We sell garden tools and supplies to households, and customers keep asking for something better than a wheelbarrow for soil, plants and logs.
We want a hand-pulled, four-wheeled garden wagon with drop sides.

1. Volume is 30,000 a year. Works cost is at most 60 euros.
2. It carries 200 kg, spread over the floor, without any lasting bend.
3. The clear floor is at least 800 x 400 mm, with sides at least 200 mm high all round.
4. With its wheels straight, it passes a 600 mm garden gate.
5. The sides open for loading, and all four come off to leave an open platform. This takes no tools and at most 50 N of hand force. A closed side holds 100 N pushed outward anywhere along its top.
6. It turns round inside a circle 3.5 m across, measured over the body.
7. At full load on hard, level ground, a steady pull of 100 N keeps it moving. A 400 N pull with the wheels jammed against a stone bends nothing.
8. It uses the tyre and tube from our spares range: size 4.10/3.50-4, on a 4 inch bead seat, 254 to 260 mm across and 80 to 89 mm wide, at most 2.1 bar.
9. When parked, the handle stays up by itself, off the path.
10. Empty mass is at most 20 kg, so that one person can lift it into a car.
11. It lives outdoors in rain, mud and wet soil.
12. It is sold knocked down. The buyer puts it together with hand spanners of no more than three sizes.
13. The maker is a welded-steel shop. It has no foundry or forge, and plastic parts are moulded outside.

The designer's answer:

**Getting the floor through the gate**

The gate and the floor width settle the layout. With the wheels beside the bed, a 400 mm floor, two sides of 14 mm and two 84 mm tyres add up to 596 mm, before any running clearance. That leaves nothing of the 600 mm gate, so the wheels go under the bed. The bed can then be 965 x 500 mm, and 517 mm wide over its hinges. The price is height: the tyres reach 254 mm, and I put the underside of the rails at 308 mm so that the front wheels can turn beneath.

For the floor I compare a sheet tray with expanded mesh. A tray of 1.5 mm sheet over the same 0.445 m² weighs 5.2 kg and holds water. Mesh with 2 mm strands weighs about 1.1 kg and drains, so it is mesh, welded onto a frame of 25 x 25 x 2.5 angle with the lip upward.

**Carrying 200 kg to four wheels**

Two cross straps carry the bed on its wheel supports. The payload is 1,960 N. If all of it came through the long rails, each strap end would take 490 N. The support's straight top ends 90 mm from the middle and the strap at 238 mm, so the moment is 490 N x 148 mm = 72.5 N·m. Across its 9 mm bolt hole, a 50 x 6 bar has a section modulus of 246 mm³, which gives 295 MPa. In S355 that holds; a 4 mm bar would reach about 660 MPa and bend. The straps dip 25 mm where the bolts pass, so that the nuts lie below the floor and a spanner reaches them from the side.

Each support is a steel tube bent to a U. Welded sleeves through the tube let the M8 bolts clamp without crushing it. A U folds easily lengthwise when the wheels jam, so two braces run forward from the rear axle and one runs back from the front support, each to a lighter 50 x 4 strap.

The wheels turn on 5/8 inch bright bar with M12 ends. Each has two sealed, flanged ball bearings of 16 x 35 x 11, pressed into a welded hub. The rim is two dishes drawn from 1.2 mm steel. At 30,000 wagons a year that is 120,000 of each dish, which pays for the dies.

**Turning without losing the footing**

The simplest steering is a turntable axle. With this track, 35 degrees of lock would carry one front wheel 117 mm back and draw it in to 167 mm from the middle, under a loaded corner. With a knuckle at each wheel, the inner wheel moves 45 mm and stays 188 mm out. I take knuckles.

The kingpins stand in line with the support's legs, 131 mm from the middle. The steering arms point at the middle of the rear axle, so the inner wheel turns about 38 degrees when the outer turns 31. A tie bar joins them, and the tail of a yoke shifts the bar. The yoke's two strips pivot 93 mm apart in height, so that the handle's weight cannot cock it. Its tail meets a welded stop at 35 degrees each way.

A cast knuckle would have to be bought in. A sawn barrel, a turned stub axle and a pressed arm, welded together, stay in the shop and serve the cost aim. The barrel is reamed after welding and gets plain bearings of acetal.

**A handle that parks itself**

The handle is a 20 x 1.5 tube that swings in a fork on the yoke, 240 mm above the ground. Leaning on a full-height front panel, it would rest only 17 degrees past upright. I cut a notch in the panel. A sill at 394 mm would let it rest at about 32 degrees, but would leave the side only 82 mm high there, 118 mm too little. So the sill stands at 514 mm, with mesh below it, and the handle rests at about 20 degrees. The notch's posts keep it from sliding off sideways. The price is that the front panel drops only about 120 degrees, until its sill lies on the lowered handle.

**Sides that fold, come off and stay shut**

Boards in sockets would lift off but not drop. I hinge each panel on two pairs of curled barrels, joined by a spring-wire pin. Pull the two pins, and the panel is off. One stamped leaf serves all sixteen barrels.

The frames are 13 x 13 x 1 square tube with mesh of 1 mm strands. On a long side, the worst place for the 100 N push is the middle of the top rail: 100 N x 952 mm / 4 = 24 N·m on 168 mm³ is about 142 MPa, within S235. One section for every panel member needs only saw stops, which also serves the cost.

The end panels stand on short feet on the bed's ledge. Each carries two rod levers. A raised lever passes through an open slot in the long panel's keeper; turned down, its bend holds the keeper in. The rod in the slot holds the end panel too, so four latches do for four sides. The drawback is that an end opens only after both long sides are down.

**Making and assembling it**

Rails and panel tubes are sawn and welded in jigs. Straps are cropped from flat bar and formed. Keepers, brackets and barrels come from progressive dies. Frames are powder coated before any rubber or plastic goes on, with bearing seats and threads masked. Levers and pins rub in use, so they are zinc plated. Tyres, tubes, bearings, mesh and fasteners are bought.

The shop assembles the wheels, the latches and the whole front steering gear. The buyer bolts both supports and their braces to the bed from below, fits the wheels, pins on the long sides, then the ends, and bolts on the handle last. That takes 13 mm and 18 mm spanners.

**Check against the brief**

1. *Cost:* not costed; the pieces and welds have to be priced against the 60 euros before release. The single panel tube, the shared hinge leaf, four equal wheels and welded knuckles serve it.
2. *200 kg:* the cross straps hold by the sum above. The floor mesh misses: I estimate that strands at the straps' edges pass yield, and the floor takes a slight dish of a few tenths of a millimetre. Heavier mesh would add mass, about 0.3 kg per half millimetre, but it must come, in a thickness found by load test.
3. *Floor and sides:* met, with 933 x 472 mm clear. The sides stand 242 mm above the floor, and 202 mm at the notch. If the floor mesh gains more than 2 mm in thickness, the sill must rise with it.
4. *Gate:* met, at 517 mm.
5. *Opening and holding:* hand forces are to be tested; I expect about 30 N on a pin and 5 to 10 N on a lever. That is light, and a knock could turn a lever. But a long side comes free only once both its levers have turned about 160 degrees, so a knock won't drop it. The long rail holds the 100 N by the sum above, and the 451 mm rear rail does at about 67 MPa; the notched front is to be tested.
6. *Turning:* met. The front corner runs 0.82 m ahead of the rear axle and 1.18 m out from the turning centre, so the circle is about 2.9 m across.
7. *Pull:* to be tested. At a rolling resistance of 0.03, 224 kg needs 66 N. The jammed pull is also to be tested, with the 4 mm brace straps watched first. A kerb taken hard at full load would stress them more. Their stress from the floor's load and the braces together has to be worked out first, and they must be thicker if it passes yield.
8. *Tyres:* met, drawn at 254 x 84 mm and 2.1 bar on a 101.6 mm seat. The largest, 260 x 89 mm, still clears the rear braces by 15 mm.
9. *Parked handle:* met, at about 20 degrees. With the front panel off, the handle leans on the bed's rail, over the platform. The rail's lip is 93 mm above the pivot and 108 mm behind it, which gives 49 degrees, less 4 for the tube's radius: about 45. With the front panel dropped, the handle has to lie on the ground beneath it, so that panel must be closed or taken off before the handle can stand.
10. *Mass:* missed, at 22 to 24 kg. The straps, braces and steering gear are heavy because they carry the load. I'd ask the client: may it be lifted without its four panels? They weigh about 4 kg, which leaves 18 to 20 kg plus the mesh's extra. That can still pass 20 kg, so the frame must also lose what the mesh gains.
11. *Weather:* sealed bearings and coated steel serve it; to be tested. The kingpins, axle journals and threads masked from the powder are bare steel, and I have yet to choose their rust protection.
12. *Spanners:* met, with two sizes.
13. *Maker:* met. No piece made in the shop is cast or forged, and the coupling, spacers and lever tips are moulded outside.

Two more weak spots remain. The edge of the handle's pivot hole should yield locally from about 50 N pushed sideways at the grip, while steering a loaded wagon at a standstill takes up to 40 N. Lifting the loaded front by the fork also leaves little in hand in the lower yoke strip. So the handle must get a thicker wall or a smaller pivot hole, and a sum for that lift must settle the strip's thickness.

I have yet to draw the heavier mesh and the lighter frame into the model that follows; both hold up its release, as do these weak spots and the client's answer on mass.

design.py (build123d, millimetres) builds the pieces and their assembly, and ends with product, the parts list, where each made piece names the folder of its shop programs. Its other words: bodies: what moves as one, the first standing still; joins: how the copies of a body hold; joints: a tree, each at 0 in the pose drawn; stops: copies that meet at the end of a range; loops: pins that close a linkage; rolls: how it runs on the floor; order: each copy with the way it comes from, and how far; show: about six seconds of the product at work; along: threaded on before the wire is fixed; carries: the load of its use; yearly: how many are made in a year; spec: the ratings, loads, sizes and flows of such a product. Part 1 of 2:

FILE: design.py
"""Steel mesh garden wagon with four drop sides and linkage steering. The front is at -x."""
from math import acos, asin, atan, atan2, cos, degrees, hypot, radians, sin, tan

from build123d import *


# Bed
BED_L, BED_W, BED_Z = 965, 500, 308
ANGLE = 25
ANGLE_T = 2.5
FLOOR_Z = BED_Z + ANGLE_T
FLOOR_MESH, SIDE_MESH = (47, 28, 2), (40, 31, 1)  # diamond's length and width, strand
MESH_SIDE, MESH_END = 10, 19  # from the bed's edges to the floor mesh
HEAVY, THICK, THIN = 6, 4, 3  # strip and flat bar of the pressed parts
FORM_R = 14  # inside radius of the bends in flat bar
STRAP_W, STRAP_DIP = 50, 25
STRAP_KINKS, BRACE_STRAP_KINKS = (22, 55, 135, 172), (20, 56)
STRAP_JOGGLE, STRAP_END = (203, 221), 238  # a strap's ends step down and lap under the rails
FRONT_X, FRONT_BRACE_X, REAR_BRACE_X, REAR_X = -310, -87, 122, 310
BOLT_Y, BRACE_Y, BRACE_PITCH = 83, 105, 24
DIP_Z = FLOOR_Z - STRAP_DIP
SEAT_Z, BRACE_Z = DIP_Z - HEAVY, DIP_Z - THICK  # undersides of the dips

# Panels
TUBE, TUBE_R = 13, 1.5
TUBE_T = 1
PANEL_Z, PANEL_H = BED_Z + ANGLE + 2, 220
LOW_Z, TOP_Z, MID_Z = PANEL_Z + TUBE / 2, PANEL_Z + PANEL_H - TUBE / 2, PANEL_Z + PANEL_H / 2
CORNER_GAP = 4  # between a side's mesh and an end panel, for the tack welds
END_W = BED_W - 2 * (TUBE + SIDE_MESH[2] + CORNER_GAP)
SIDE_POST, END_POST = (BED_L - TUBE) / 2, (END_W - TUBE) / 2
NOTCH_TOP, NOTCH_LEAN, SILL_Z, MESH_GAP = 104.5, 5.5, 508, 1  # the gap parts the meshes that share a notch post
FOOT_IN = ANGLE_T + 0.5 + TUBE / 2  # an end panel stands upright on two feet, on the ledge inside the bed's lip

# Hinges and latches
LEAF_W, LEAF_H, LEAF_T, LEAF_BORE, LEAF_CURL, LEAF_GAP = 32, 12, 2, 4.5, 295, 1
HINGE_OUT, HINGE_Z = LEAF_BORE / 2 + LEAF_T, PANEL_Z - 0.5
SIDE_HINGE, END_HINGE, DROP, FRONT_DROP = 273, 135, 180, 120  # the front panel comes down on the lowered handle
PIN_D, PIN_R = 4, 8
PIN_PRELOAD = 2  # degrees that its loop is bent further than it sits
PIN_PATH = [(-50, 0, 0), (58, 0, 0), (28, 0, -30), (7, 0, -3.9), (-15, 0, -15), (-39, 0, -3.6), (-51, 0, -10.5)]
LATCH_OUT, LATCH_Z = 15.5, 540
BRACKET_W, BRACKET_H, BRACKET_Y = 25, 20, END_W / 2 - 4
BRACKET_HOLE, WAVE_GAP = 7.5, 0.7  # and the wave washer's fitted height
CAM_R, CAM_NOSE, CAM_RISE, CAM_HOLE, CAM_GAP = 9, 4, 10, 7.1, 0.4  # a lever's stop cam, between bracket and keeper
CAM_REACH = LATCH_OUT - CAM_NOSE
KEEPER_H, KEEPER_NOSE, KEEPER_SLOT, KEEPER_MOUTH = 24, 13, 8.6, 15
KEEPER_OFF = (THIN - TUBE_R) * (1 - cos(radians(45)))  # from the post's two faces, when its bend lies on the post's corner
KEEPER_IN = BED_W / 2 - BRACKET_Y - 1.5 * THIN - CAM_GAP
LEVER_D, LEVER_R, LEVER_THREAD, LEVER_DROP, LEVER_TAIL, LEVER_KINK = 7, 10.5, 11.5, 48, 32, 20
LEVER_NECK = 0.5  # the thread starts just inside the inner ear, so that both ears bear on plain rod
LEVER_OUT = BRACKET_W + THIN + CAM_GAP + LEVER_R  # its bend lies in the keeper's slot, and draws the keeper in as it turns down
LEVER_SWING = 180
TIP_D, TIP_L, TIP_DEPTH, TIP_BORE = 10, 22, 20, LEVER_D - 0.4

# Wheels: tyre 4.10/3.50-4 on a 4 inch bead seat
TYRE_R, TYRE_W, TREAD, BLOCKS, WHEEL_Y = 127, 84, 3, 32, 203.5
TREAD_ROWS = (-41, -24), (-21, -8.5), (-6, 6), (8.5, 21), (24, 41)
SIDEWALL_RINGS = 0.14, 0.72  # along the sidewall, from the rim
SEAT_R, RIM_R, RIM_Z, RIM_LIP, RIM_T, RIM_BEND, WELL_R, WELL_Z = 50.8, 58, 27, 4, 1.2, 2.5, 34, 15
BOSS_TOP, BOSS_FOOT, BOSS_H = 22.5, 29, 6  # the inner dish meets the hub on a cone
VALVE_D, VALVE_L, VALVE_HOLE = 7.7, 35, 11.5  # valve TR13
HUB_D, HUB_WALL, HUB_IN, HUB_OUT = 38, 2, -50.5, 3.5
HUB_LEAD, HUB_TAPER = 1.5, 20  # lead-in of the bearing seats
BEARING_D, BEARING_BORE, BEARING_W, BEARING_LIP, RING_D, RING_OUT = 35, 16, 11, 1.5, 22, 2
HUB_BORE, HUB_HOLE = BEARING_D - 0.03, HUB_D + 0.2  # the bearings' press fit, and the dishes' hole
AXLE_D, AXLE_THREAD = 5 / 8 * 25.4, 19  # bright bar of 5/8 inch, with M12 ends
LAND, RELIEF_W, RELIEF_D, LEAD_IN, EDGE = 1, 2, {10: 7.8, 12: 9.4}, 1.2, 0.3  # at the threads
END_PLAY = 1  # of each wheel, with the nut tight on its shoulder
SHOULDER_Y = WHEEL_Y + HUB_OUT + RING_OUT + END_PLAY / 2

# Supports and braces
LEG_D, LEG_Y = 25, 128
LEG_T, FRONT_LEG_T, LEG_R, REAR_LEG_Z = 1.5, 2.5, 38, 105
SUPPORT_Z = SEAT_Z - LEG_D / 2
SLEEVE_D, SLEEVE_SEAT = 14, 14.2  # the bolts clamp through sleeves in the tube
BRACE_W, BRACE_R, BRACE_FOOT = 25, 6, 17
CENTRE_BRACE_T = 5
SPACER_Y = LEG_Y + LEG_D / 2 + THIN
SPACER_L = WHEEL_Y + HUB_IN - RING_OUT - SPACER_Y - END_PLAY / 2
SPACER_D, SPACER_MOUTH = 26, 22.4  # its mouth clears a stub axle's weld
BRACE_RISE = BRACE_Z - THIN - BRACE_R - TYRE_R
BRACE_SLOPE = (REAR_X - REAR_BRACE_X) / (BRACE_RISE + SPACER_Y - THIN - BRACE_R - BRACE_Y)  # a rear brace is a straight strip, folded aslant
BRACE_HOLES = [(k * BRACE_SLOPE, BRACE_Y + k) for k in (-BRACE_PITCH / 2, BRACE_PITCH / 2)]
M8_HOLE, M10_HOLE, AXLE_SEAT, AXLE_HOLE, STUD_SEAT = 9, 10.5, 16, 16.4, 10.2

# Steering
KINGPIN_Y = SPACER_Y - LEG_D / 2  # each kingpin is plugged into a front leg, and its knuckle turns on it
PLUG_D, PLUG_SEAT, PLUG_IN, PLUG_OUT, VENT_D = 20, 20.2, 30, 4, 4
BUSH_Z, BUSH_L, BUSH_WALL, BUSH_BORE, STUB_ROOT = 106, 48, 4, 18, 9.2
LINER_BORE, LINER_L, LINER_FLANGE, LINER_LIP = 16, 12, 24, 1  # flanged plain bearing 16 x 18 x 12
THRUST_Z = BUSH_Z + BUSH_L + LINER_LIP
FRONT_LEG_Z = THRUST_Z + PLUG_OUT
JOURNAL_L, KINGPIN_THREAD = BUSH_L + 2 * LINER_LIP + 0.5, 16
STUB_L = SHOULDER_Y - KINGPIN_Y
ARM_L, ARM_Z, ARM_EYE, ARM_SEAT, ARM_TOE = 95, 145, 38, LEG_D + 0.2, 12  # the arms aim at the rear axle's middle
TIE_W, TIE_L, TIE_SLOT = 28, 2 * (KINGPIN_Y - ARM_L * sin(radians(ARM_TOE))), 2
PIVOT_D, YOKE_PIVOT_D, PIVOT_PLAY, PIVOT_FIT = 12, 16, 0.3, 0.4  # steel sleeves that the M8 and M10 bolts clamp
PIVOT_L, PIVOT_HOLE, YOKE_PIVOT_BORE = HEAVY + 2 * PIVOT_PLAY, PIVOT_D + PIVOT_FIT, 11
TIE_SLEEVE_L, TIE_Z = THICK + 2 * PIVOT_PLAY, ARM_Z + THICK + PIVOT_PLAY
LOWER_Z = TIE_Z + HEAVY  # the yoke's tail stands clear above the tie bar
BEAM_Z, BEAM_W, BEAM_L = LOWER_Z + HEAVY + PIVOT_PLAY, 30, 2 * KINGPIN_Y - 15
UPPER_Z = SEAT_Z - LEG_D - THICK - 1
LOCK, STOP_W, STOP_L, STOP_ARM = 35, 20, 64, 60  # at full lock the yoke's tail lies flat against a stop
STUD_D, STUD_L, STUD_HOLE, STUD_HOLE_Z = 10, 45, 3.2, 7
STUD_Z = UPPER_Z - 4 - STUD_HOLE_Z
YOKE_W, YOKE_REACH, YOKE_KINK, YOKE_LAND, TAIL = 40, 280, 108, 14, 92
FORK_Z, FORK_GAP, FORK_H, FORK_L, FORK_NOSE, FORK_HOLE, FORK_R = 240, 40.6, 40, 48, 16, 8.5, 6

# Handle
HANDLE_D, HANDLE_R = 20, 40
HANDLE_T, HANDLE_FOOT = 1.5, 26
SHAFT_L, LOOP_TOP, LOOP_W, LOOP_LEAN, LOOP_END = 552, 700, 323, 41, 218
GRIP_D, GRIP_BORE, GRIP_L = 28, 19, 156
CHEEK_R, CHEEK_IN, CHEEK_OUT, COUPLING_T, COUPLING_DRAFT = 28, 16.5, 20, 3, 1
SOCKET_D, SOCKET_DRAFT, DRAIN_D, DRAIN_Y = HANDLE_D + 0.4, 0.5, 5, 6.5
SOCKET_END = -HANDLE_FOOT - COUPLING_T - 0.8

STEER = 9
NEAR_EYE = Vector(FRONT_X, -KINGPIN_Y) + Vector(ARM_L, 0).rotate(Axis.Z, ARM_TOE + STEER)
SPAN = NEAR_EYE - Vector(FRONT_X, KINGPIN_Y)
FAR_STEER = ARM_TOE + degrees(atan2(SPAN.Y, SPAN.X) + acos((ARM_L**2 + SPAN.length**2 - TIE_L**2) / (2 * ARM_L * SPAN.length)))
FAR_EYE = Vector(FRONT_X, KINGPIN_Y) + Vector(ARM_L, 0).rotate(Axis.Z, FAR_STEER - ARM_TOE)
TIE_MID, TIE_WAY = (NEAR_EYE + FAR_EYE) / 2, (FAR_EYE - NEAR_EYE) / TIE_L
YOKE_TURN = degrees(asin((TIE_MID - Vector(FRONT_X, 0)).dot(TIE_WAY) / TAIL) - asin(TIE_WAY.X))
SILL_DX, SILL_DZ = -FRONT_X + YOKE_REACH * cos(radians(YOKE_TURN)) - BED_L / 2 + TUBE_R, SILL_Z + TUBE / 2 - TUBE_R - FORK_Z
LEAN = degrees(atan(tan(atan2(SILL_DX, SILL_DZ) - asin((HANDLE_D / 2 + TUBE_R) / hypot(SILL_DX, SILL_DZ))) / cos(radians(YOKE_TURN))))
HANDLE_SWING = int(LEAN + 90 + degrees(asin((FORK_Z - GRIP_D / 2) / LOOP_TOP)))

ON_FLOOR, HANGING = (Align.CENTER, Align.CENTER, Align.MIN), (Align.CENTER, Align.CENTER, Align.MAX)
BOTH = (-1, 1)


def band(points, t, r):
    """Section of a strip t thick along a centre line, bent to the inside radius r."""
    with BuildSketch() as section:
        with BuildLine():
            FilletPolyline(*points, radius=r + t / 2)
        trace(line_width=t)
    return section.sketch


def bent(points, r, d, wall=0):
    """Rod or tube along a centre line."""
    with BuildPart() as p:
        with BuildLine() as path:
            FilletPolyline(*points, radius=r)
        with BuildSketch(Plane(points[0], z_dir=Vector(points[1]) - Vector(points[0]))):
            Circle(d / 2)
            if wall:
                Circle(d / 2 - wall, mode=Mode.SUBTRACT)
        sweep(path=path.wire())
    return p.part


def sleeve(d, bore, length):
    with BuildPart() as p:
        Cylinder(d / 2, length, align=ON_FLOOR)
        Hole(bore / 2)
    return p.part


# ---- Bed ----
def bed_rail(length):
    with BuildPart() as p:
        with BuildSketch(Plane.YZ):
            Rectangle(ANGLE, ANGLE_T, align=Align.MIN)
            Rectangle(ANGLE_T, ANGLE, align=Align.MIN)
        extrude(amount=length / 2, both=True)
        for s in (-1, 1):
            split(bisect_by=Plane((s * length / 2, 0, 0), z_dir=(-s, -1, 0)))
    return p.part


def make_long_bed_rail():
    return bed_rail(BED_L)


def make_short_bed_rail():
    return bed_rail(BED_W)


def strap_line(t, kinks, levels):
    """The dips keep the nuts below the floor, and let a spanner in from the side. The origin lies in their underside."""
    top = STRAP_DIP + t / 2
    half = [(y, t / 2 + level * STRAP_DIP) for y, level in zip(kinks, levels)]
    half += [(STRAP_JOGGLE[0], top), (STRAP_JOGGLE[1], top - ANGLE_T), (STRAP_END, top - ANGLE_T)]
    return [(-y, z) for y, z in reversed(half)] + half


STRAPS = {  # centre line, thickness, holes
    "Cross strap": (strap_line(HEAVY, STRAP_KINKS, (1, 0, 0, 1)), HEAVY, [(0, s * BOLT_Y) for s in BOTH]),
    "Brace strap": (strap_line(THICK, BRACE_STRAP_KINKS, (0, 1)), THICK, [(0, 0)]),
    "Rear brace strap": (strap_line(THICK, STRAP_KINKS, (1, 0, 0, 1)), THICK, [(x, s * y) for s in BOTH for x, y in BRACE_HOLES]),
}


def strap(name):
    line, t, holes = STRAPS[name]
    with BuildPart() as p:
        with BuildSketch(Plane.YZ):
            add(band(line, t, FORM_R))
        extrude(amount=STRAP_W / 2, both=True)
        with Locations(*holes):
            Hole(M8_HOLE / 2)
    return p.part


def make_cross_strap():
    return strap("Cross strap")


def make_brace_strap():
    return strap("Brace strap")


def make_rear_brace_strap():
    return strap("Rear brace strap")


def mesh(corners, long, short, strand):
    # Expanded steel, sheared to size; its strands lie flat
    half = 0.5 - strand * hypot(long, short) / (2 * long * short)
    nx, ny = (int(2 * max(abs(corner[k]) for corner in corners) / pitch) + 1 for k, pitch in enumerate((long, short)))
    holes = [Face(Wire.make_polygon([((i / 2 + u) * long, (j / 2 + v) * short) for u, v in ((half, 0), (0, half), (-half, 0), (0, -half))]))
             for i in range(-nx, nx + 1) for j in range(-ny, ny + 1) if (i + j) % 2]
    sheet = Face(Wire.make_polygon(corners)).cut(*holes)
    return Solid.extrude(sheet.faces().sort_by(SortBy.AREA)[-1], (0, 0, strand))


def oblong(x, y):
    return [(-x, -y), (x, -y), (x, y), (-x, y)]


def make_floor_mesh():
    return mesh(oblong(BED_L / 2 - MESH_END, BED_W / 2 - MESH_SIDE), *FLOOR_MESH)


# ---- Panels ----
def notch(z):
    """Centre line of a notch post at the height z."""
    return NOTCH_TOP - (TOP_Z - z) * tan(radians(NOTCH_LEAN))


NOTCH_HALF = TUBE / 2 / cos(radians(NOTCH_LEAN))
NOTCH_MITRE = (90 - NOTCH_LEAN) / 2
CUTS = {  # length on the centre line, and the cuts at both ends, which shorten the +z side
    "Side rail": (2 * SIDE_POST, 45, 45),
    "End rail": (2 * END_POST, 45, 45),
    "Post": (PANEL_H - TUBE, 45, 45),
    "Upright": (PANEL_H - 2 * TUBE, 0, 0),
    "Bay rail": (END_POST - NOTCH_TOP, 45, NOTCH_MITRE),
    "Notch post": ((PANEL_H - 1.5 * TUBE) / cos(radians(NOTCH_LEAN)), NOTCH_MITRE, NOTCH_LEAN),
    "Sill": (2 * (notch(SILL_Z) - NOTCH_HALF), -NOTCH_LEAN, -NOTCH_LEAN),
    "Panel foot": (PANEL_Z - FLOOR_Z, 0, 0),
}


def tube(name):
    length, start, end = CUTS[name]
    with BuildPart() as p:
        with BuildSketch(Plane.YZ):
            RectangleRounded(TUBE, TUBE, TUBE_R)
            RectangleRounded(TUBE - 2 * TUBE_T, TUBE - 2 * TUBE_T, TUBE_R - TUBE_T, mode=Mode.SUBTRACT)
        extrude(amount=length / 2 + TUBE, both=True)
        for s, cut in ((-1, start), (1, end)):
            split(bisect_by=Plane((s * length / 2, 0, 0), z_dir=(-s, 0, -tan(radians(cut)))))
    return p.part


def make_side_rail():
    return tube("Side rail")


def make_end_rail():
    return tube("End rail")


def make_post():
    return tube("Post")


def make_upright():
    return tube("Upright")


def make_bay_rail():
    return tube("Bay rail")


def make_notch_post():
    return tube("Notch post")


def make_sill():
    return tube("Sill")


def make_panel_foot():
    return tube("Panel foot")


def make_notch_mesh():
    """Fills the front panel below the sill."""
    low, high, h = notch(LOW_Z) - MESH_GAP, notch(SILL_Z) - MESH_GAP, (SILL_Z - LOW_Z) / 2
    return mesh([(-low, -h), (low, -h), (high, h), (-high, h)], *SIDE_MESH)


def make_side_mesh():
    return mesh(oblong(SIDE_POST, TOP_Z - MID_Z), *SIDE_MESH)


def make_rear_mesh():
    return mesh(oblong(END_POST, TOP_Z - MID_Z), *SIDE_MESH)


def make_bay_mesh():
    """The origin lies on the outer post."""
    h = TOP_Z - MID_Z
    return mesh([(notch(LOW_Z) - END_POST, -h), (0, -h), (0, h), (NOTCH_TOP - END_POST, h)], *SIDE_MESH)


# ---- Hinges and latches ----
def make_hinge_leaf():
    with BuildPart() as p:
        with BuildSketch(Plane.YZ):
            with BuildLine():
                Line((HINGE_OUT - LEAF_T / 2, -LEAF_H), (HINGE_OUT - LEAF_T / 2, 0))
                CenterArc((0, 0), HINGE_OUT - LEAF_T / 2, 0, LEAF_CURL)
            trace(line_width=LEAF_T)
        extrude(amount=LEAF_W / 2, both=True)
    return p.part


def make_hinge_pin():
    """The first wave presses on the bed's barrel, the second snaps behind the panel's."""
    return bent(PIN_PATH, PIN_R, PIN_D)


def make_latch_bracket():
    """The origin lies on the lever's axis, in the inner ear's face."""
    a, b, back = THIN / 2, BRACKET_W - THIN / 2, LATCH_OUT - THIN / 2
    with BuildPart() as p:
        with BuildSketch():
            add(band([(a, -BRACKET_H / 2), (a, back), (b, back), (b, -BRACKET_H / 2)], THIN, THIN))
        extrude(amount=BRACKET_H / 2, both=True)
        with BuildSketch(Plane.YZ):
            SlotCenterPoint((LATCH_OUT, 0), (0, 0), BRACKET_H)
            Circle(BRACKET_HOLE / 2, mode=Mode.SUBTRACT)
        extrude(amount=BRACKET_W, mode=Mode.INTERSECT)
    return p.part


def keeper(s):
    """Wraps round the post's corner, which is the origin, and is welded to both its faces. The flared slot guides a raised lever in."""
    nose, off = LATCH_OUT + KEEPER_NOSE, THIN / 2 + KEEPER_OFF
    with BuildPart() as p:
        with BuildSketch():
            add(band([(-s * TUBE, -off), (s * off, -off), (s * off, KEEPER_IN), (s * nose, KEEPER_IN)], THIN, THIN))
        extrude(amount=KEEPER_H / 2, both=True)
        with BuildSketch(Plane.XZ):
            with Locations((s * (nose - TUBE + 2) / 2, 0)):
                RectangleRounded(nose + TUBE - 2, KEEPER_H, THIN)
            with Locations((s * LATCH_OUT, 0)):
                Circle(KEEPER_SLOT / 2, mode=Mode.SUBTRACT)
                Polygon((-KEEPER_SLOT / 2, 0), (KEEPER_SLOT / 2, 0), (KEEPER_MOUTH / 2, KEEPER_H / 2), (-KEEPER_MOUTH / 2, KEEPER_H / 2), align=None, mode=Mode.SUBTRACT)
            fillet(vertices().group_by(Axis.Y)[-1].sort_by_distance((s * LATCH_OUT, 0, 0))[:2], THIN / 2)
        extrude(amount=KEEPER_IN + THIN, both=True, mode=Mode.INTERSECT)
    return p.part


def make_left_keeper():
    return keeper(-1)


def make_right_keeper():
    return keeper(1)


def lever_path(hand):
    knee = Vector(LEVER_OUT, 0, -LEVER_DROP)
    return [(LEVER_NECK - LEVER_THREAD, 0, 0), (LEVER_OUT, 0, 0), tuple(knee), tuple(knee + Vector(0, 0, -LEVER_TAIL).rotate(Axis.X, hand * LEVER_KINK))]


def latch_lever(hand):
    with BuildPart() as p:
        add(bent([(LEVER_NECK, 0, 0), *lever_path(hand)[1:]], LEVER_R, LEVER_D))
        with BuildSketch(Plane.YZ.offset(LEVER_NECK)):
            Circle(3)
        extrude(amount=-LEVER_THREAD)
    return p.part


def make_right_lever():
    return latch_lever(1)


def make_left_lever():
    return latch_lever(-1)


def make_lever_cam():
    """The lever's shoulder, which the wave washer draws against the bracket. Its nose meets the post when the lever stands upright."""
    reach = hypot(CAM_REACH, CAM_RISE)
    flank = degrees(acos((CAM_R - CAM_NOSE) / reach))
    with BuildPart() as p:
        with BuildSketch():
            with BuildLine():
                hub = CenterArc((0, 0), CAM_R, flank, 360 - 2 * flank)
                nose = CenterArc((reach, 0), CAM_NOSE, -flank, 2 * flank)
                Line(hub @ 1, nose @ 0)
                Line(nose @ 1, hub @ 0)
            make_face()
            Circle(CAM_HOLE / 2, mode=Mode.SUBTRACT)
        extrude(amount=THIN)
    return p.part


def make_lever_tip():
    """The origin is the floor of the bore."""
    with BuildPart() as p:
        with Locations((0, 0, TIP_DEPTH - TIP_L)):
            Cone(TIP_D / 2 - 0.3, TIP_D / 2, TIP_L, align=ON_FLOOR)
        fillet(p.edges().sort_by(Axis.Z)[0], 2.5)
        Cylinder(TIP_BORE / 2, TIP_DEPTH, align=ON_FLOOR, mode=Mode.SUBTRACT)
    return p.part


# ---- Supports and braces ----
def support_path(y, foot_z):
    return [(0, -y, foot_z - SUPPORT_Z), (0, -y, 0), (0, y, 0), (0, y, foot_z - SUPPORT_Z)]


def make_rear_support():
    with BuildPart() as p:
        add(bent(support_path(LEG_Y, REAR_LEG_Z), LEG_R, LEG_D, LEG_T))
        with Locations((0, -BOLT_Y), (0, BOLT_Y)):
            Hole(SLEEVE_SEAT / 2)
        with Locations(Plane.XZ.shift_origin((0, 0, TYRE_R - SUPPORT_Z))):
            Hole(AXLE_SEAT / 2)
    return p.part


VENT_Z = FRONT_LEG_Z + PLUG_IN + VENT_D / 2 - SUPPORT_Z

def make_front_support():
    """The legs are drilled out for the kingpins, and vented just above them, toward the rear."""
    with BuildPart() as p:
        add(bent(support_path(KINGPIN_Y, FRONT_LEG_Z), LEG_R, LEG_D, FRONT_LEG_T))
        with Locations((0, -BOLT_Y), (0, BOLT_Y)):
            Hole(SLEEVE_SEAT / 2)
        Hole(STUD_SEAT / 2)
        with Locations(*[(0, s * KINGPIN_Y, FRONT_LEG_Z - SUPPORT_Z) for s in BOTH]):
            Cylinder(PLUG_SEAT / 2, PLUG_IN + 1, align=ON_FLOOR, mode=Mode.SUBTRACT)
        with Locations(*[Plane((LEG_D / 2, s * KINGPIN_Y, VENT_Z), z_dir=(1, 0, 0)) for s in BOTH]):
            Hole(VENT_D / 2, LEG_D / 2)  # it also drains the leg
    return p.part


def make_bolt_sleeve():
    return sleeve(SLEEVE_D, M8_HOLE, LEG_D)

def spindle(root, shoulder, d, length):
    """A bar along z: the half section of its root, a journal up to a shoulder, a land that centres the washer, a relief and a thread."""
    relief, land, start, end = RELIEF_D[d] / 2, shoulder + LAND, shoulder + LAND + RELIEF_W, shoulder + length
    with BuildPart() as p:
        with BuildSketch(Plane.XZ):
            Polygon(*root, (AXLE_D / 2, shoulder - EDGE), (AXLE_D / 2 - EDGE, shoulder), (d / 2, shoulder), (d / 2, land), (relief, land),
                    (relief, start), (d / 2, start), (d / 2, end - LEAD_IN), (d / 2 - LEAD_IN, end), (0, end), align=None)
        revolve(axis=Axis.Z)
    return p.part


def make_rear_axle():
    with BuildPart() as p:
        add(spindle([(0, 0), (AXLE_D / 2, 0)], SHOULDER_Y, 12, AXLE_THREAD))
        mirror(about=Plane.XY)
    return p.part


def rear_brace(s):
    """On the axle outside the leg; its foot turns inward under the strap. The origin lies on the axle, at the leg."""
    rise, knee = BRACE_RISE, -BRACE_SLOPE * BRACE_RISE
    holes = [(REAR_BRACE_X - REAR_X + x, s * (y + THIN - SPACER_Y)) for x, y in BRACE_HOLES]
    with BuildPart() as p:
        with BuildSketch(Plane.XZ):
            SlotCenterPoint((knee, rise), (0, 0), BRACE_W)
            Circle(AXLE_HOLE / 2, mode=Mode.SUBTRACT)
        extrude(amount=THIN, dir=(0, s, 0))
        split(bisect_by=Plane.XY.offset(rise), keep=Keep.BOTTOM)
        revolve(p.faces().sort_by(Axis.Z)[-1], Axis((0, -s * BRACE_R, rise), (s, 0, 0)), 90)
        with BuildSketch(Plane.XY.offset(rise + BRACE_R)):
            SlotCenterPoint((knee, -s * BRACE_R), holes[0], BRACE_W)
            split(bisect_by=Plane((0, -s * BRACE_R, 0), z_dir=(0, -s, 0)))
            with Locations(*holes):
                Circle(M8_HOLE / 2, mode=Mode.SUBTRACT)
        extrude(amount=THIN, dir=(0, 0, 1))
    return p.part


def make_left_brace():
    return rear_brace(-1)


def make_right_brace():
    return rear_brace(1)


CENTRE_RUN, CENTRE_RISE = FRONT_BRACE_X - FRONT_X, BRACE_Z - BEAM_Z - HEAVY - CENTRE_BRACE_T / 2
CENTRE_BRACE_LINE = [(-BRACE_W / 2 - 2, CENTRE_BRACE_T / 2), (BRACE_FOOT, CENTRE_BRACE_T / 2), (CENTRE_RUN - BRACE_FOOT, CENTRE_RISE), (CENTRE_RUN + BRACE_W / 2 + 2, CENTRE_RISE)]


def make_centre_brace():
    with BuildPart() as p:
        with BuildSketch(Plane.XZ):
            add(band(CENTRE_BRACE_LINE, CENTRE_BRACE_T, FORM_R))
        extrude(amount=BRACE_W / 2, both=True)
        with BuildSketch():
            SlotCenterPoint((CENTRE_RUN / 2, 0), (0, 0), BRACE_W)
            Circle(M10_HOLE / 2, mode=Mode.SUBTRACT)
            with Locations((CENTRE_RUN, 0)):
                Circle(M8_HOLE / 2, mode=Mode.SUBTRACT)
        extrude(amount=CENTRE_RISE + CENTRE_BRACE_T, mode=Mode.INTERSECT)
    return p.part


# ---- Steering ----
def make_beam():
    """Ties the front legs together, and carries the yoke's lower pivot."""
    with BuildPart() as p:
        with BuildSketch():
            Rectangle(BEAM_W, BEAM_L)
            with GridLocations(0, 2 * KINGPIN_Y, 1, 2):
                Circle(LEG_D / 2, mode=Mode.SUBTRACT)
            Circle(M10_HOLE / 2, mode=Mode.SUBTRACT)
        extrude(amount=HEAVY)
    return p.part


def make_lock_stop():
    with BuildPart() as p:
        Box(STOP_W, STOP_L, HEAVY, align=(Align.CENTER, Align.MIN, Align.CENTER))
    return p.part


def make_kingpin_bush():
    """The knuckle's barrel. The stub axle is let into its wall."""
    with BuildPart() as p:
        add(sleeve(LEG_D, BUSH_BORE, BUSH_L))
        with Locations((0, 0, TYRE_R - BUSH_Z)):
            Cylinder(AXLE_SEAT / 2, LEG_D, rotation=(-90, 0, 0), align=ON_FLOOR, mode=Mode.SUBTRACT)
    return p.part


def make_yoke_stud():
    with BuildPart() as p:
        Cylinder(STUD_D / 2, STUD_L, align=ON_FLOOR)
        with Locations(Plane.XZ.shift_origin((0, 0, STUD_HOLE_Z))):
            Hole(STUD_HOLE / 2)
    return p.part


def make_kingpin():
    """The origin is the thrust shoulder."""
    end = -PLUG_IN - PLUG_OUT
    return spindle([(0, end), (PLUG_D / 2, end), (PLUG_D / 2, 0), (AXLE_D / 2, 0)], JOURNAL_L, 10, KINGPIN_THREAD)


def make_stub_axle():
    """The origin lies on the kingpin's axis."""
    return spindle([(0, STUB_ROOT), (AXLE_D / 2, STUB_ROOT)], STUB_L, 12, AXLE_THREAD)


def make_steering_arm():
    with BuildPart() as p:
        with BuildSketch():
            Circle(ARM_EYE / 2)
            SlotCenterPoint((ARM_L / 2, 0), (0, 0), TIE_W)
            fillet(vertices().filter_by(lambda v: 0 < v.X < ARM_EYE / 2 and abs(v.Y) > 1), TIE_W)
            Circle(ARM_SEAT / 2, mode=Mode.SUBTRACT)
            with Locations((ARM_L, 0)):
                Circle(M8_HOLE / 2, mode=Mode.SUBTRACT)
        extrude(amount=THICK)
    return p.part


def make_tie_bar():
    """The yoke drives it by the slot in its middle."""
    with BuildPart() as p:
        with BuildSketch():
            SlotCenterToCenter(TIE_L, TIE_W)
            SlotCenterToCenter(TIE_SLOT, PIVOT_HOLE, rotation=90, mode=Mode.SUBTRACT)
            with GridLocations(TIE_L, 0, 2, 1):
                Circle(PIVOT_HOLE / 2, mode=Mode.SUBTRACT)
        extrude(amount=THICK)
    return p.part


def make_tie_sleeve():
    return sleeve(PIVOT_D, M8_HOLE, TIE_SLEEVE_L)


def make_pivot_sleeve():
    return sleeve(PIVOT_D, M8_HOLE, PIVOT_L)


def make_yoke_sleeve():
    return sleeve(YOKE_PIVOT_D, YOKE_PIVOT_BORE, PIVOT_L)


def make_upper_yoke_strip():
    with BuildPart() as p:
        with BuildSketch():
            Rectangle(YOKE_REACH - FORK_L, YOKE_W, align=(Align.MAX, Align.CENTER))
            Circle(YOKE_W / 2)
            Circle(M10_HOLE / 2, mode=Mode.SUBTRACT)
        extrude(amount=THICK)
    return p.part


YOKE_NOSE, YOKE_RISE = FORK_L - YOKE_REACH, FORK_Z - FORK_H / 2 - LOWER_Z + HEAVY / 2
LOWER_STRIP_LINE = [(YOKE_NOSE, YOKE_RISE), (YOKE_NOSE + YOKE_LAND, YOKE_RISE), (-YOKE_KINK, HEAVY / 2), (TAIL + YOKE_W / 2 + 2, HEAVY / 2)]


def make_lower_yoke_strip():
    """Runs from the fork down under the beam; its tail drives the tie bar."""
    with BuildPart() as p:
        with BuildSketch(Plane.XZ):
            add(band(LOWER_STRIP_LINE, HEAVY, FORM_R))
        extrude(amount=YOKE_W / 2, both=True)
        with BuildSketch():
            SlotCenterPoint((YOKE_NOSE, 0), (TAIL, 0), YOKE_W)
            Circle((YOKE_PIVOT_D + PIVOT_FIT) / 2, mode=Mode.SUBTRACT)
            with Locations((TAIL, 0)):
                Circle(M8_HOLE / 2, mode=Mode.SUBTRACT)
        extrude(amount=YOKE_RISE + HEAVY, mode=Mode.INTERSECT)
    return p.part


def make_fork():
    """The origin lies on the handle bolt."""
    y, back = (FORK_GAP + THIN) / 2, FORK_L - THIN / 2
    with BuildPart() as p:
        with BuildSketch():
            add(band([(-FORK_H, -y), (back, -y), (back, y), (-FORK_H, y)], THIN, FORK_R))
        extrude(amount=FORK_H / 2, both=True)
        with BuildSketch(Plane.XZ):
            with Locations((-FORK_NOSE, 0)):
                Rectangle(FORK_L + FORK_NOSE, FORK_H, align=(Align.MIN, Align.CENTER))
            fillet(vertices().group_by(Axis.X)[0], FORK_NOSE + 3)
            Circle(FORK_HOLE / 2, mode=Mode.SUBTRACT)
        extrude(amount=FORK_GAP, both=True, mode=Mode.INTERSECT)
    return p.part


# ---- Handle ----
LOOP_LEFT = -(LOOP_TOP - SHAFT_L) * tan(radians(LOOP_LEAN))
HANDLE_PATH = [(0, 0, -HANDLE_FOOT), (0, 0, SHAFT_L), (LOOP_LEFT, 0, LOOP_TOP), (LOOP_LEFT + LOOP_W, 0, LOOP_TOP),
               (LOOP_LEFT + LOOP_W - LOOP_END * sin(radians(LOOP_LEAN)), 0, LOOP_TOP - LOOP_END * cos(radians(LOOP_LEAN)))]


def make_handle():
    with BuildPart() as p:
        add(bent(HANDLE_PATH, HANDLE_R, HANDLE_D, HANDLE_T))
        with Locations(Plane.YZ):
            Hole(PIVOT_HOLE / 2, HANDLE_D)
    return p.part


def make_handle_sleeve():
    # The bolt clamps it between the fork's ears, and the handle swings on it
    return sleeve(PIVOT_D, M8_HOLE, FORK_GAP)


def make_grip():
    return sleeve(GRIP_D, GRIP_BORE, GRIP_L)


def socket_core(length=HANDLE_FOOT + CHEEK_R + 1):
    """With a drain on the side that is lowest when the handle is parked."""
    with BuildPart() as p:
        with BuildSketch(Plane.XY.offset(-HANDLE_FOOT)):
            Circle(SOCKET_D / 2)
        extrude(amount=length, taper=-SOCKET_DRAFT)
        with Locations((0, DRAIN_Y, -HANDLE_FOOT)):
            Cone(DRAIN_D / 2 - 0.2, DRAIN_D / 2, 2 * COUPLING_T, align=HANGING)
    return p.part


def bolt_core(s, length=CHEEK_OUT + 1):
    with BuildPart() as p:
        Cone(PIVOT_HOLE / 2, PIVOT_HOLE / 2 + length * tan(radians(SOCKET_DRAFT)), length, rotation=(0, 90 * s, 0), align=ON_FLOOR)
    return p.part


def make_coupling():
    """A socket for the handle between two round cheeks, parted at y = 0."""
    lean = CHEEK_R * tan(radians(COUPLING_DRAFT))
    with BuildPart() as p:
        with BuildSketch():
            Polygon((CHEEK_IN, 0), (CHEEK_IN + lean, -CHEEK_R - 1), (CHEEK_OUT - lean, -CHEEK_R - 1), (CHEEK_OUT, 0),
                    (CHEEK_OUT - lean, CHEEK_R + 1), (CHEEK_IN + lean, CHEEK_R + 1), align=None)
        extrude(amount=CHEEK_R + 1, both=True)
        Cylinder(CHEEK_R, 3 * CHEEK_OUT, rotation=(0, 90, 90), mode=Mode.INTERSECT)
        fillet(p.edges().filter_by(GeomType.ELLIPSE), 1.2)
        mirror(about=Plane.YZ)
        Box(CHEEK_IN + CHEEK_OUT, COUPLING_T - 0.5, 2 * HANDLE_FOOT - 6)
        Cylinder(PIVOT_HOLE / 2 + COUPLING_T, CHEEK_IN + CHEEK_OUT, rotation=(0, 90, 0))
        with BuildSketch(Plane.XZ):
            r = HANDLE_D / 2 + COUPLING_T + 0.5
            Polygon((0, SOCKET_END), (1.5, SOCKET_END), (r, SOCKET_END + 1.5), (r, CHEEK_R - 1), (r - 4, CHEEK_R), (0, CHEEK_R), align=None)
            fillet(vertices().group_by(Axis.X)[-1].sort_by(Axis.Y)[0], 4)
        revolve(axis=Axis.Z)
        add(socket_core(), mode=Mode.SUBTRACT)
        for s in (-1, 1):
            add(bolt_core(s), mode=Mode.SUBTRACT)
    return p.part


# ---- Wheels: z points outward from the middle plane ----
VALVE = Plane(((WELL_R + SEAT_R - RIM_T / 2) / 2, 0, (WELL_Z + RIM_T / 2) / 2), x_dir=(0, 1, 0), z_dir=(RIM_T / 2 - WELL_Z, 0, SEAT_R - RIM_T / 2 - WELL_R))


def dish_line(boss):
    """From the hub, over the well and the bead seat, to the lip, which is rolled away from the tyre."""
    h = RIM_T / 2
    centre = [(HUB_HOLE / 2, h + boss), (BOSS_TOP, h + boss), (BOSS_FOOT, h)] if boss else [(HUB_HOLE / 2, h)]
    return [*centre, (WELL_R, h), (SEAT_R - h, WELL_Z), (SEAT_R - h, RIM_Z + h), (RIM_R - RIM_T, RIM_Z + h), (RIM_R - h, RIM_Z + h + RIM_LIP)]


def dish(line):
    with BuildPart() as p:
        with BuildSketch(Plane.XZ):
            add(band(line, RIM_T, RIM_BEND))
        revolve(axis=Axis.Z)
    return p.part


def make_inner_dish():
    return dish(dish_line(BOSS_H))


def make_outer_dish():
    with BuildPart() as p:
        add(dish(dish_line(0)))
        with Locations(VALVE):
            Hole(VALVE_HOLE / 2, 3)
    return p.part


HUB_L, HUB_MOUTH = HUB_OUT - HUB_IN, HUB_BORE + 2 * HUB_LEAD * tan(radians(HUB_TAPER))


def make_hub():
    with BuildPart() as p:
        with BuildSketch(Plane.XZ):
            Polygon((HUB_D / 2, 0), (HUB_D / 2, HUB_L), (HUB_MOUTH / 2, HUB_L), (HUB_BORE / 2, HUB_L - HUB_LEAD), (HUB_BORE / 2, HUB_LEAD), (HUB_MOUTH / 2, 0), align=None)
        revolve(axis=Axis.Z)
    return p.part


def make_spacer():
    with BuildPart() as p:
        with BuildSketch(Plane.XZ):
            Polygon((SPACER_MOUTH / 2, 0), (SPACER_D / 2, 0), (RING_D / 2, SPACER_L), (AXLE_HOLE / 2, SPACER_L), (AXLE_HOLE / 2 + 0.1, (SPACER_MOUTH - AXLE_HOLE) / 2), align=None)
        revolve(axis=Axis.Z)
    return p.part


def sidewall(inset, bead_z):
    """Bead, widest point and shoulder."""
    return (RIM_R, bead_z), (90, TYRE_W / 2 - max(inset - TREAD, 0)), (TYRE_R - 10 - 0.8 * inset, TYRE_W / 2 - 10 - 0.6 * inset)


def casing(inset, bead_z):
    """Section of the tyre, filled, at a depth below the tread's face."""
    bead, widest, shoulder = sidewall(inset, bead_z)
    crown = TYRE_R - inset - shoulder[0]
    with BuildSketch() as section:
        with BuildLine():
            Polyline((SEAT_R, 0), (SEAT_R, bead_z), bead)
            ThreePointArc(bead, widest, shoulder)
            RadiusArc(shoulder, (TYRE_R - inset, 0), (shoulder[1] ** 2 + crown**2) / (2 * crown))
            mirror(about=Plane.XZ)
        make_face()
    return section.sketch


def tread_block(z0, z1):
    with BuildPart() as p:
        with BuildSketch(Plane.XZ):
            add(casing(0, RIM_Z))
            add(casing(TREAD + 1, RIM_Z), mode=Mode.SUBTRACT)
            with Locations((TYRE_R - 22, z0)):
                Rectangle(30, z1 - z0, align=Align.MIN, mode=Mode.INTERSECT)
        revolve(axis=Axis.Z, revolution_arc=0.8 * 360 / BLOCKS)
    return p.solid()


def make_tyre():
    # Two raised rings on each sidewall, and five staggered rows of blocks, without their sipes
    rings = [Edge.make_three_point_arc(*sidewall(TREAD, RIM_Z)) @ u for u in SIDEWALL_RINGS]
    with BuildPart() as p:
        with BuildSketch(Plane.XZ):
            add(casing(TREAD, RIM_Z))
            fillet(vertices().filter_by(lambda v: v.X < SEAT_R + 1 and abs(v.Y) > 1), RIM_BEND + 0.2)
            with Locations(*[(ring.X, s * ring.Y) for ring in rings for s in BOTH]):
                Circle(0.9)
            add(casing(TREAD + 4, RIM_Z - 7), mode=Mode.SUBTRACT)
        revolve(axis=Axis.Z)
    blocks = [tread_block(*row) for row in TREAD_ROWS]
    return p.solid().fuse(*[Rot(0, 0, 1 + (k + row / 2) * 360 / BLOCKS) * block for row, block in enumerate(blocks) for k in range(BLOCKS)])


def make_inner_tube():
    """Inflated, with its Schrader valve and cap."""
    with BuildPart() as p:
        with BuildSketch(Plane.XZ) as section:
            add(casing(TREAD + 4, RIM_Z - 7))
            Polygon((WELL_R + 0.3, 0), (SEAT_R, 0.3 - WELL_Z), (SEAT_R, WELL_Z - 0.3), align=None)
            offset(section.face(), -1.2, kind=Kind.INTERSECTION, mode=Mode.SUBTRACT)
        revolve(axis=Axis.Z)
        with Locations(VALVE.offset(-1.4)):
            Cylinder(VALVE_D / 2, VALVE_L, align=ON_FLOOR)
            Cone(VALVE_HOLE / 2 - 0.1, VALVE_D / 2, VALVE_L / 2, align=ON_FLOOR)
        with Locations(VALVE.offset(VALVE_L - 10)):
            Cylinder(VALVE_D / 2 + 0.8, 10, align=ON_FLOOR)
    return p.part


# ---- Standard parts ----
def make_bearing_outer():
    """Flanged wheel bearing; the flange stands on z = 0."""
    # Greased for life, with a rubber lip seal in each face; the seals are drawn as part of this ring
    with BuildPart() as p:
        Cylinder(HUB_D / 2, BEARING_LIP, align=ON_FLOOR)
        Cylinder(BEARING_D / 2, BEARING_W - BEARING_LIP, align=HANGING)
        Hole(RING_D / 2 + 0.05)
    return p.part


def make_bearing_inner():
    with BuildPart() as p:
        with Locations((0, 0, RING_OUT)):
            Cylinder(RING_D / 2, BEARING_W + RING_OUT - BEARING_LIP, align=HANGING)
        Hole(BEARING_BORE / 2)
    return p.part


def make_bush_liner():
    """The flange stands on z = 0."""
    with BuildPart() as p:
        Cylinder(LINER_FLANGE / 2, LINER_LIP, align=ON_FLOOR)
        Cylinder(BUSH_BORE / 2 + 0.02, LINER_L - LINER_LIP, align=HANGING)
        Hole(LINER_BORE / 2)
        chamfer(p.edges().group_by(Axis.Z)[-1].sort_by(SortBy.RADIUS)[0], 0.5)
    return p.part


BOLT = {8: (13, 5.3), 10: (16, 6.4)}  # ISO 4017
BOLTS = {"Handle bolt": (8, 60), "Support bolt": (8, 45), "Short bolt": (8, 25), "Yoke bolt": (10, 35)}
WASHER = {6: (6.4, 12, 1.6), 8: (8.4, 16, 1.6), 10: (10.5, 20, 2), 12: (13, 24, 2.5)}  # ISO 7089
NUT = {6: (10, 5.2, 7), 8: (13, 6.8, 9.2), 10: (16, 8.4, 11.4), 12: (18, 10.8, 14.4)}  # ISO 10511


def make_washer(m):
    bore, d, t = WASHER[m]
    return sleeve(d, bore, t)


def make_wave_washer():
    # DIN 137 M6, drawn flat
    return sleeve(12, 6.4, 0.5)


def hexagon(af, h):
    with BuildPart() as p:
        Cylinder(af / 3**0.5, h, align=ON_FLOOR)
        chamfer(p.edges().filter_by(GeomType.CIRCLE), 0.07 * af)
        with BuildSketch():
            RegularPolygon(af / 2, 6, major_radius=False)
        extrude(amount=h, mode=Mode.INTERSECT)
    return p.part


def make_nut(m):
    af, h, top = NUT[m]
    with BuildPart() as p:
        add(hexagon(af, h))
        with Locations((0, 0, h)):
            Cone(0.47 * af, 0.4 * af, top - h, align=ON_FLOOR)
        Hole(m / 2)
    return p.part


def make_bolt(name):
    m, length = BOLTS[name]
    with BuildPart() as p:
        add(hexagon(*BOLT[m]))
        Cylinder(m / 2, length, align=HANGING)
    return p.part


def make_plug(d, wall):
    # Ribbed plug for a round tube, with its head on z = 0
    with BuildPart() as p:
        Cylinder(d / 2, 3, align=ON_FLOOR)
        fillet(p.edges().sort_by(Axis.Z)[-1], 2)
        Cylinder(d / 2 - wall - 1.5, 11, align=HANGING)
        with Locations(*[(0, 0, -z) for z in (3, 6, 9)]):
            Cylinder(d / 2 - wall + 0.02, 0.8)  # the ribs are 0.6 larger, and are drawn folded to the bore
        Cylinder(d / 2 - wall - 3, 11, align=HANGING, mode=Mode.SUBTRACT)
    return p.part


def make_split_pin():
    # ISO 1234 3.2 x 20 with its legs spread; its half-round wire is drawn round
    half = [(-12, 6), (-5, 0.72), (5, 0.72), (7, 2.6), (10.5, 2.6)]
    return bent([(x, y, 0) for x, y in half] + [(x, -y, 0) for x, y in reversed(half)], 1.5, 1.4)


# ---- Places ----
NEAR, FAR = (Rot(0, 0, a) * Pos(0, -BED_W / 2, 0) for a in (0, 180))  # an edge of the bed: x along it, y inward
FRONT, REAR = (Rot(0, 0, a) * Pos(0, -BED_L / 2, 0) for a in (-90, 90))
SIDES, ENDS = (NEAR, FAR), (FRONT, REAR)
HINGES = [(e, s, s * x) for e, x in ((NEAR, SIDE_HINGE), (FAR, SIDE_HINGE), (FRONT, END_HINGE), (REAR, END_HINGE)) for s in BOTH]
LATCHES = [(e * Pos(s * (BRACKET_Y - BRACKET_W), -LATCH_OUT, LATCH_Z), s) for s in BOTH for e in ENDS]
LEVERS = [place * Rot(0, 0, 90 - 90 * s) for place, s in LATCHES]
CAMS = [place * Plane((BRACKET_W, 0, 0), x_dir=(0, -s * CAM_REACH, -CAM_RISE), z_dir=(1, 0, 0)).location for place, (_, s) in zip(LEVERS, LATCHES)]

YOKE = Pos(FRONT_X, 0, 0) * Rot(0, 0, YOKE_TURN)
FORK = YOKE * Pos(-YOKE_REACH, 0, FORK_Z)
HANDLE = FORK * Rot(0, LEAN, 0) * Rot(0, 0, -90)
HANDLE_END = HANDLE * Pos(HANDLE_PATH[-1]) * Rot(0, 180 + LOOP_LEAN, 0)
KNUCKLES = [Pos(FRONT_X, s * KINGPIN_Y, 0) * Rot(0, 0, a) for s, a in zip(BOTH, (STEER, FAR_STEER))]
OUTWARD = [Plane((0, 0, TYRE_R), x_dir=(0, 0, 1), z_dir=(0, s, 0)).location for s in BOTH]
AXLES = [k * o * Pos(0, 0, -KINGPIN_Y) for k, o in zip(KNUCKLES, OUTWARD)] + [Pos(REAR_X, 0, 0) * o for o in OUTWARD]
WHEELS = [a * Pos(0, 0, WHEEL_Y) * Rot(0, 0, valve) for a, valve in zip(AXLES, (-85, 0, 120, 0))]
FLIP = Rot(180, 0, 0)
BEARINGS = [w * end for w in WHEELS for end in (Pos(0, 0, HUB_OUT), Pos(0, 0, HUB_IN) * FLIP)]

SUPPORT_BOLTS = [(x, s * BOLT_Y) for x in (FRONT_X, REAR_X) for s in BOTH]
BRACE_BOLTS = [(FRONT_BRACE_X, 0), *[(REAR_BRACE_X + x, s * y) for s in BOTH for x, y in BRACE_HOLES]]
TIE = Plane(TIE_MID + (0, 0, TIE_Z), x_dir=TIE_WAY, z_dir=(0, 0, 1)).location
PIVOTS = [*[Pos(eye) * Pos(0, 0, ARM_Z + THICK) for eye in (NEAR_EYE, FAR_EYE)], YOKE * Pos(TAIL, 0, LOWER_Z) * FLIP]
PIVOT_SEATS = [place * Pos(0, 0, length) for place, length in zip(PIVOTS, (TIE_SLEEVE_L, TIE_SLEEVE_L, PIVOT_L))]
YOKE_PIVOT = Pos(FRONT_X, 0, BEAM_Z) * FLIP
WAVE_SEATS = [lever * Rot(0, -90, 0) for lever in LEVERS]
M6_SEATS = [seat * Pos(0, 0, WAVE_GAP) for seat in WAVE_SEATS]
M8_SEATS = [*[Pos(x, y, DIP_Z) for x, y in SUPPORT_BOLTS + BRACE_BOLTS], FORK * Pos(0, FORK_GAP / 2 + THIN, 0) * Rot(-90, 0, 0)]
M10_SEATS = [*[Pos(FRONT_X, s * KINGPIN_Y, THRUST_Z - JOURNAL_L) * FLIP for s in BOTH], Pos(FRONT_X, 0, BEAM_Z + HEAVY + CENTRE_BRACE_T)]
M12_SEATS = [a * Pos(0, 0, SHOULDER_Y) for a in AXLES]


def member(edge, x, z, turn=0, hand=1):
    """Place of a panel's tube; hand -1 gives its twin on the other side of the middle."""
    return edge * Pos(0, TUBE / 2, 0) * Rot(0, 0, 90 - 90 * hand) * Pos(x, 0, z) * Rot(0, turn, 0)


if __name__ == "__main__":
    washer, nut = {m: make_washer(m) for m in WASHER}, {m: make_nut(m) for m in NUT}
    leaf, pin, tyre, inner_tube, side_mesh = make_hinge_leaf(), make_hinge_pin(), make_tyre(), make_inner_tube(), make_side_mesh()
    on_edge, inside = Rot(90, 0, 0), TUBE + SIDE_MESH[2] / 2
    sheet = Pos(0, 0, -SIDE_MESH[2] / 2)
    assembly = Compound(children=[
        *[e * Pos(0, 0, BED_Z) * make_long_bed_rail() for e in SIDES],  # Long bed rail
        *[e * Pos(0, 0, BED_Z) * make_short_bed_rail() for e in ENDS],  # Short bed rail
        *[Pos(x, 0, SEAT_Z) * make_cross_strap() for x in (FRONT_X, REAR_X)],  # Cross strap
        Pos(FRONT_BRACE_X, 0, BRACE_Z) * make_brace_strap(),  # Brace strap-1
        Pos(REAR_BRACE_X, 0, BRACE_Z) * make_rear_brace_strap(),  # Rear brace strap-1
        Pos(0, 0, FLOOR_Z) * make_floor_mesh(),  # Floor mesh-1
        *[e * Pos(x + s * (LEAF_W + LEAF_GAP) / 2, -HINGE_OUT, HINGE_Z) * leaf for e, s, x in HINGES],  # Hinge leaf
        *[e * Pos(x - s * (LEAF_W + LEAF_GAP) / 2, -HINGE_OUT, HINGE_Z) * Rot(0, 180, 0) * leaf for e, s, x in HINGES],  # Hinge leaf
        *[e * Pos(x, -HINGE_OUT, HINGE_Z) * Rot(0, 0, 90 - 90 * s) * pin for e, s, x in HINGES],  # Hinge pin
        *[member(e, 0, z, turn) * make_side_rail() for e in SIDES for z, turn in ((LOW_Z, 0), (TOP_Z, 180))],  # Side rail
        *[member(e, 0, z, turn) * make_end_rail() for e, z, turn in ((FRONT, LOW_Z, 0), (REAR, LOW_Z, 0), (REAR, TOP_Z, 180))],  # End rail
        *[member(e, x, MID_Z, -90, s) * make_post() for edges, x in ((SIDES, SIDE_POST), (ENDS, END_POST)) for e in edges for s in BOTH],  # Post
        *[member(e, SIDE_POST / 3, MID_Z, 90, s) * make_upright() for e in SIDES for s in BOTH],  # Upright
        member(REAR, 0, MID_Z, 90) * make_upright(),  # Upright-5
        *[member(FRONT, (END_POST + NOTCH_TOP) / 2, TOP_Z, 180, s) * make_bay_rail() for s in BOTH],  # Bay rail
        *[member(FRONT, notch(MID_Z + TUBE / 4), MID_Z + TUBE / 4, 90 + NOTCH_LEAN, s) * make_notch_post() for s in BOTH],  # Notch post
        member(FRONT, 0, SILL_Z) * make_sill(),  # Sill-1
        *[e * Pos(x, FOOT_IN, (FLOOR_Z + PANEL_Z) / 2) * Rot(0, 90, 0) * make_panel_foot() for e, s, x in HINGES[4:]],  # Panel foot
        FRONT * Pos(0, inside, (LOW_Z + SILL_Z) / 2) * on_edge * sheet * make_notch_mesh(),  # Notch mesh-1
        *[e * Pos(0, inside, MID_Z) * on_edge * sheet * side_mesh for e in SIDES],  # Side mesh
        *[FRONT * Pos(s * END_POST, inside, MID_Z) * Rot(0, 0, 90 - 90 * s) * on_edge * sheet * make_bay_mesh() for s in BOTH],  # Bay mesh
        REAR * Pos(0, inside, MID_Z) * on_edge * sheet * make_rear_mesh(),  # Rear mesh-1
        *[e * Pos(-BED_L / 2, 0, LATCH_Z) * make_left_keeper() for e in SIDES],  # Left keeper
        *[e * Pos(BED_L / 2, 0, LATCH_Z) * make_right_keeper() for e in SIDES],  # Right keeper
        *[place * Rot(0, 90 - 90 * s, 0) * make_latch_bracket() for place, s in LATCHES],  # Latch bracket
        *[place * make_left_lever() for place in LEVERS[:2]],  # Left lever
        *[place * make_right_lever() for place in LEVERS[2:]],  # Right lever
        *[place * make_lever_cam() for place in CAMS],  # Lever cam
        *[place * Pos(lever_path(s)[-1]) * Rot(s * LEVER_KINK, 0, 0) * make_lever_tip() for place, (_, s) in zip(LEVERS, LATCHES)],  # Lever tip
        Pos(REAR_X, 0, SUPPORT_Z) * make_rear_support(),  # Rear support-1
        *[Pos(REAR_X, s * LEG_Y, REAR_LEG_Z) * FLIP * make_plug(LEG_D, LEG_T) for s in BOTH],  # Leg plug
        AXLES[2] * make_rear_axle(),  # Rear axle-1
        Pos(REAR_X, THIN - SPACER_Y, TYRE_R) * make_left_brace(),  # Left brace-1
        Pos(REAR_X, SPACER_Y - THIN, TYRE_R) * make_right_brace(),  # Right brace-1
        Pos(FRONT_X, 0, SUPPORT_Z) * make_front_support(),  # Front support-1
        *[Pos(x, y, SEAT_Z - LEG_D) * make_bolt_sleeve() for x, y in SUPPORT_BOLTS],  # Bolt sleeve
        Pos(FRONT_X, 0, BEAM_Z) * make_beam(),  # Beam-1
        *[Pos(FRONT_X, 0, BEAM_Z - HEAVY / 2) * Rot(90 - 90 * s, 0, 0) * Rot(0, 0, LOCK) * Pos(STOP_ARM, YOKE_W / 2, 0) * make_lock_stop() for s in BOTH],  # Lock stop
        *[Pos(FRONT_X, s * KINGPIN_Y, THRUST_Z) * FLIP * make_kingpin() for s in BOTH],  # Kingpin
        Pos(FRONT_X, 0, STUD_Z) * make_yoke_stud(),  # Yoke stud-1
        Pos(FRONT_X, 0, STUD_Z + STUD_HOLE_Z) * Rot(0, 0, 90) * make_split_pin(),  # Split pin-1
        Pos(FRONT_X, 0, BEAM_Z + HEAVY) * make_centre_brace(),  # Centre brace-1
        *[k * Pos(0, 0, BUSH_Z) * Rot(0, 0, 90 - 90 * s) * make_kingpin_bush() for k, s in zip(KNUCKLES, BOTH)],  # Kingpin bush
        *[k * end * make_bush_liner() for k in KNUCKLES for end in (Pos(0, 0, BUSH_Z + BUSH_L), Pos(0, 0, BUSH_Z) * FLIP)],  # Bush liner
        *[k * o * make_stub_axle() for k, o in zip(KNUCKLES, OUTWARD)],  # Stub axle
        *[k * Pos(0, 0, ARM_Z) * Rot(0, 0, -s * ARM_TOE) * make_steering_arm() for k, s in zip(KNUCKLES, BOTH)],  # Steering arm
        TIE * make_tie_bar(),  # Tie bar-1
        *[place * make_tie_sleeve() for place in PIVOTS[:2]],  # Tie sleeve
        PIVOTS[2] * make_pivot_sleeve(),  # Pivot sleeve-1
        YOKE_PIVOT * make_yoke_sleeve(),  # Yoke sleeve-1
        YOKE_PIVOT * Pos(0, 0, PIVOT_L + WASHER[10][2]) * make_bolt("Yoke bolt"),  # Yoke bolt-1
        YOKE * Pos(0, 0, UPPER_Z) * make_upper_yoke_strip(),  # Upper yoke strip-1
        YOKE * Pos(0, 0, LOWER_Z) * make_lower_yoke_strip(),  # Lower yoke strip-1
        FORK * make_fork(),  # Fork-1
        FORK * Pos(0, -FORK_GAP / 2 - THIN, 0) * on_edge * make_bolt("Handle bolt"),  # Handle bolt-1
        FORK * Pos(0, FORK_GAP / 2, 0) * on_edge * make_handle_sleeve(),  # Handle sleeve-1
        HANDLE * make_handle(),  # Handle-1
        HANDLE_END * make_plug(HANDLE_D, HANDLE_T),  # Handle plug-1
        HANDLE * make_coupling(),  # Coupling-1
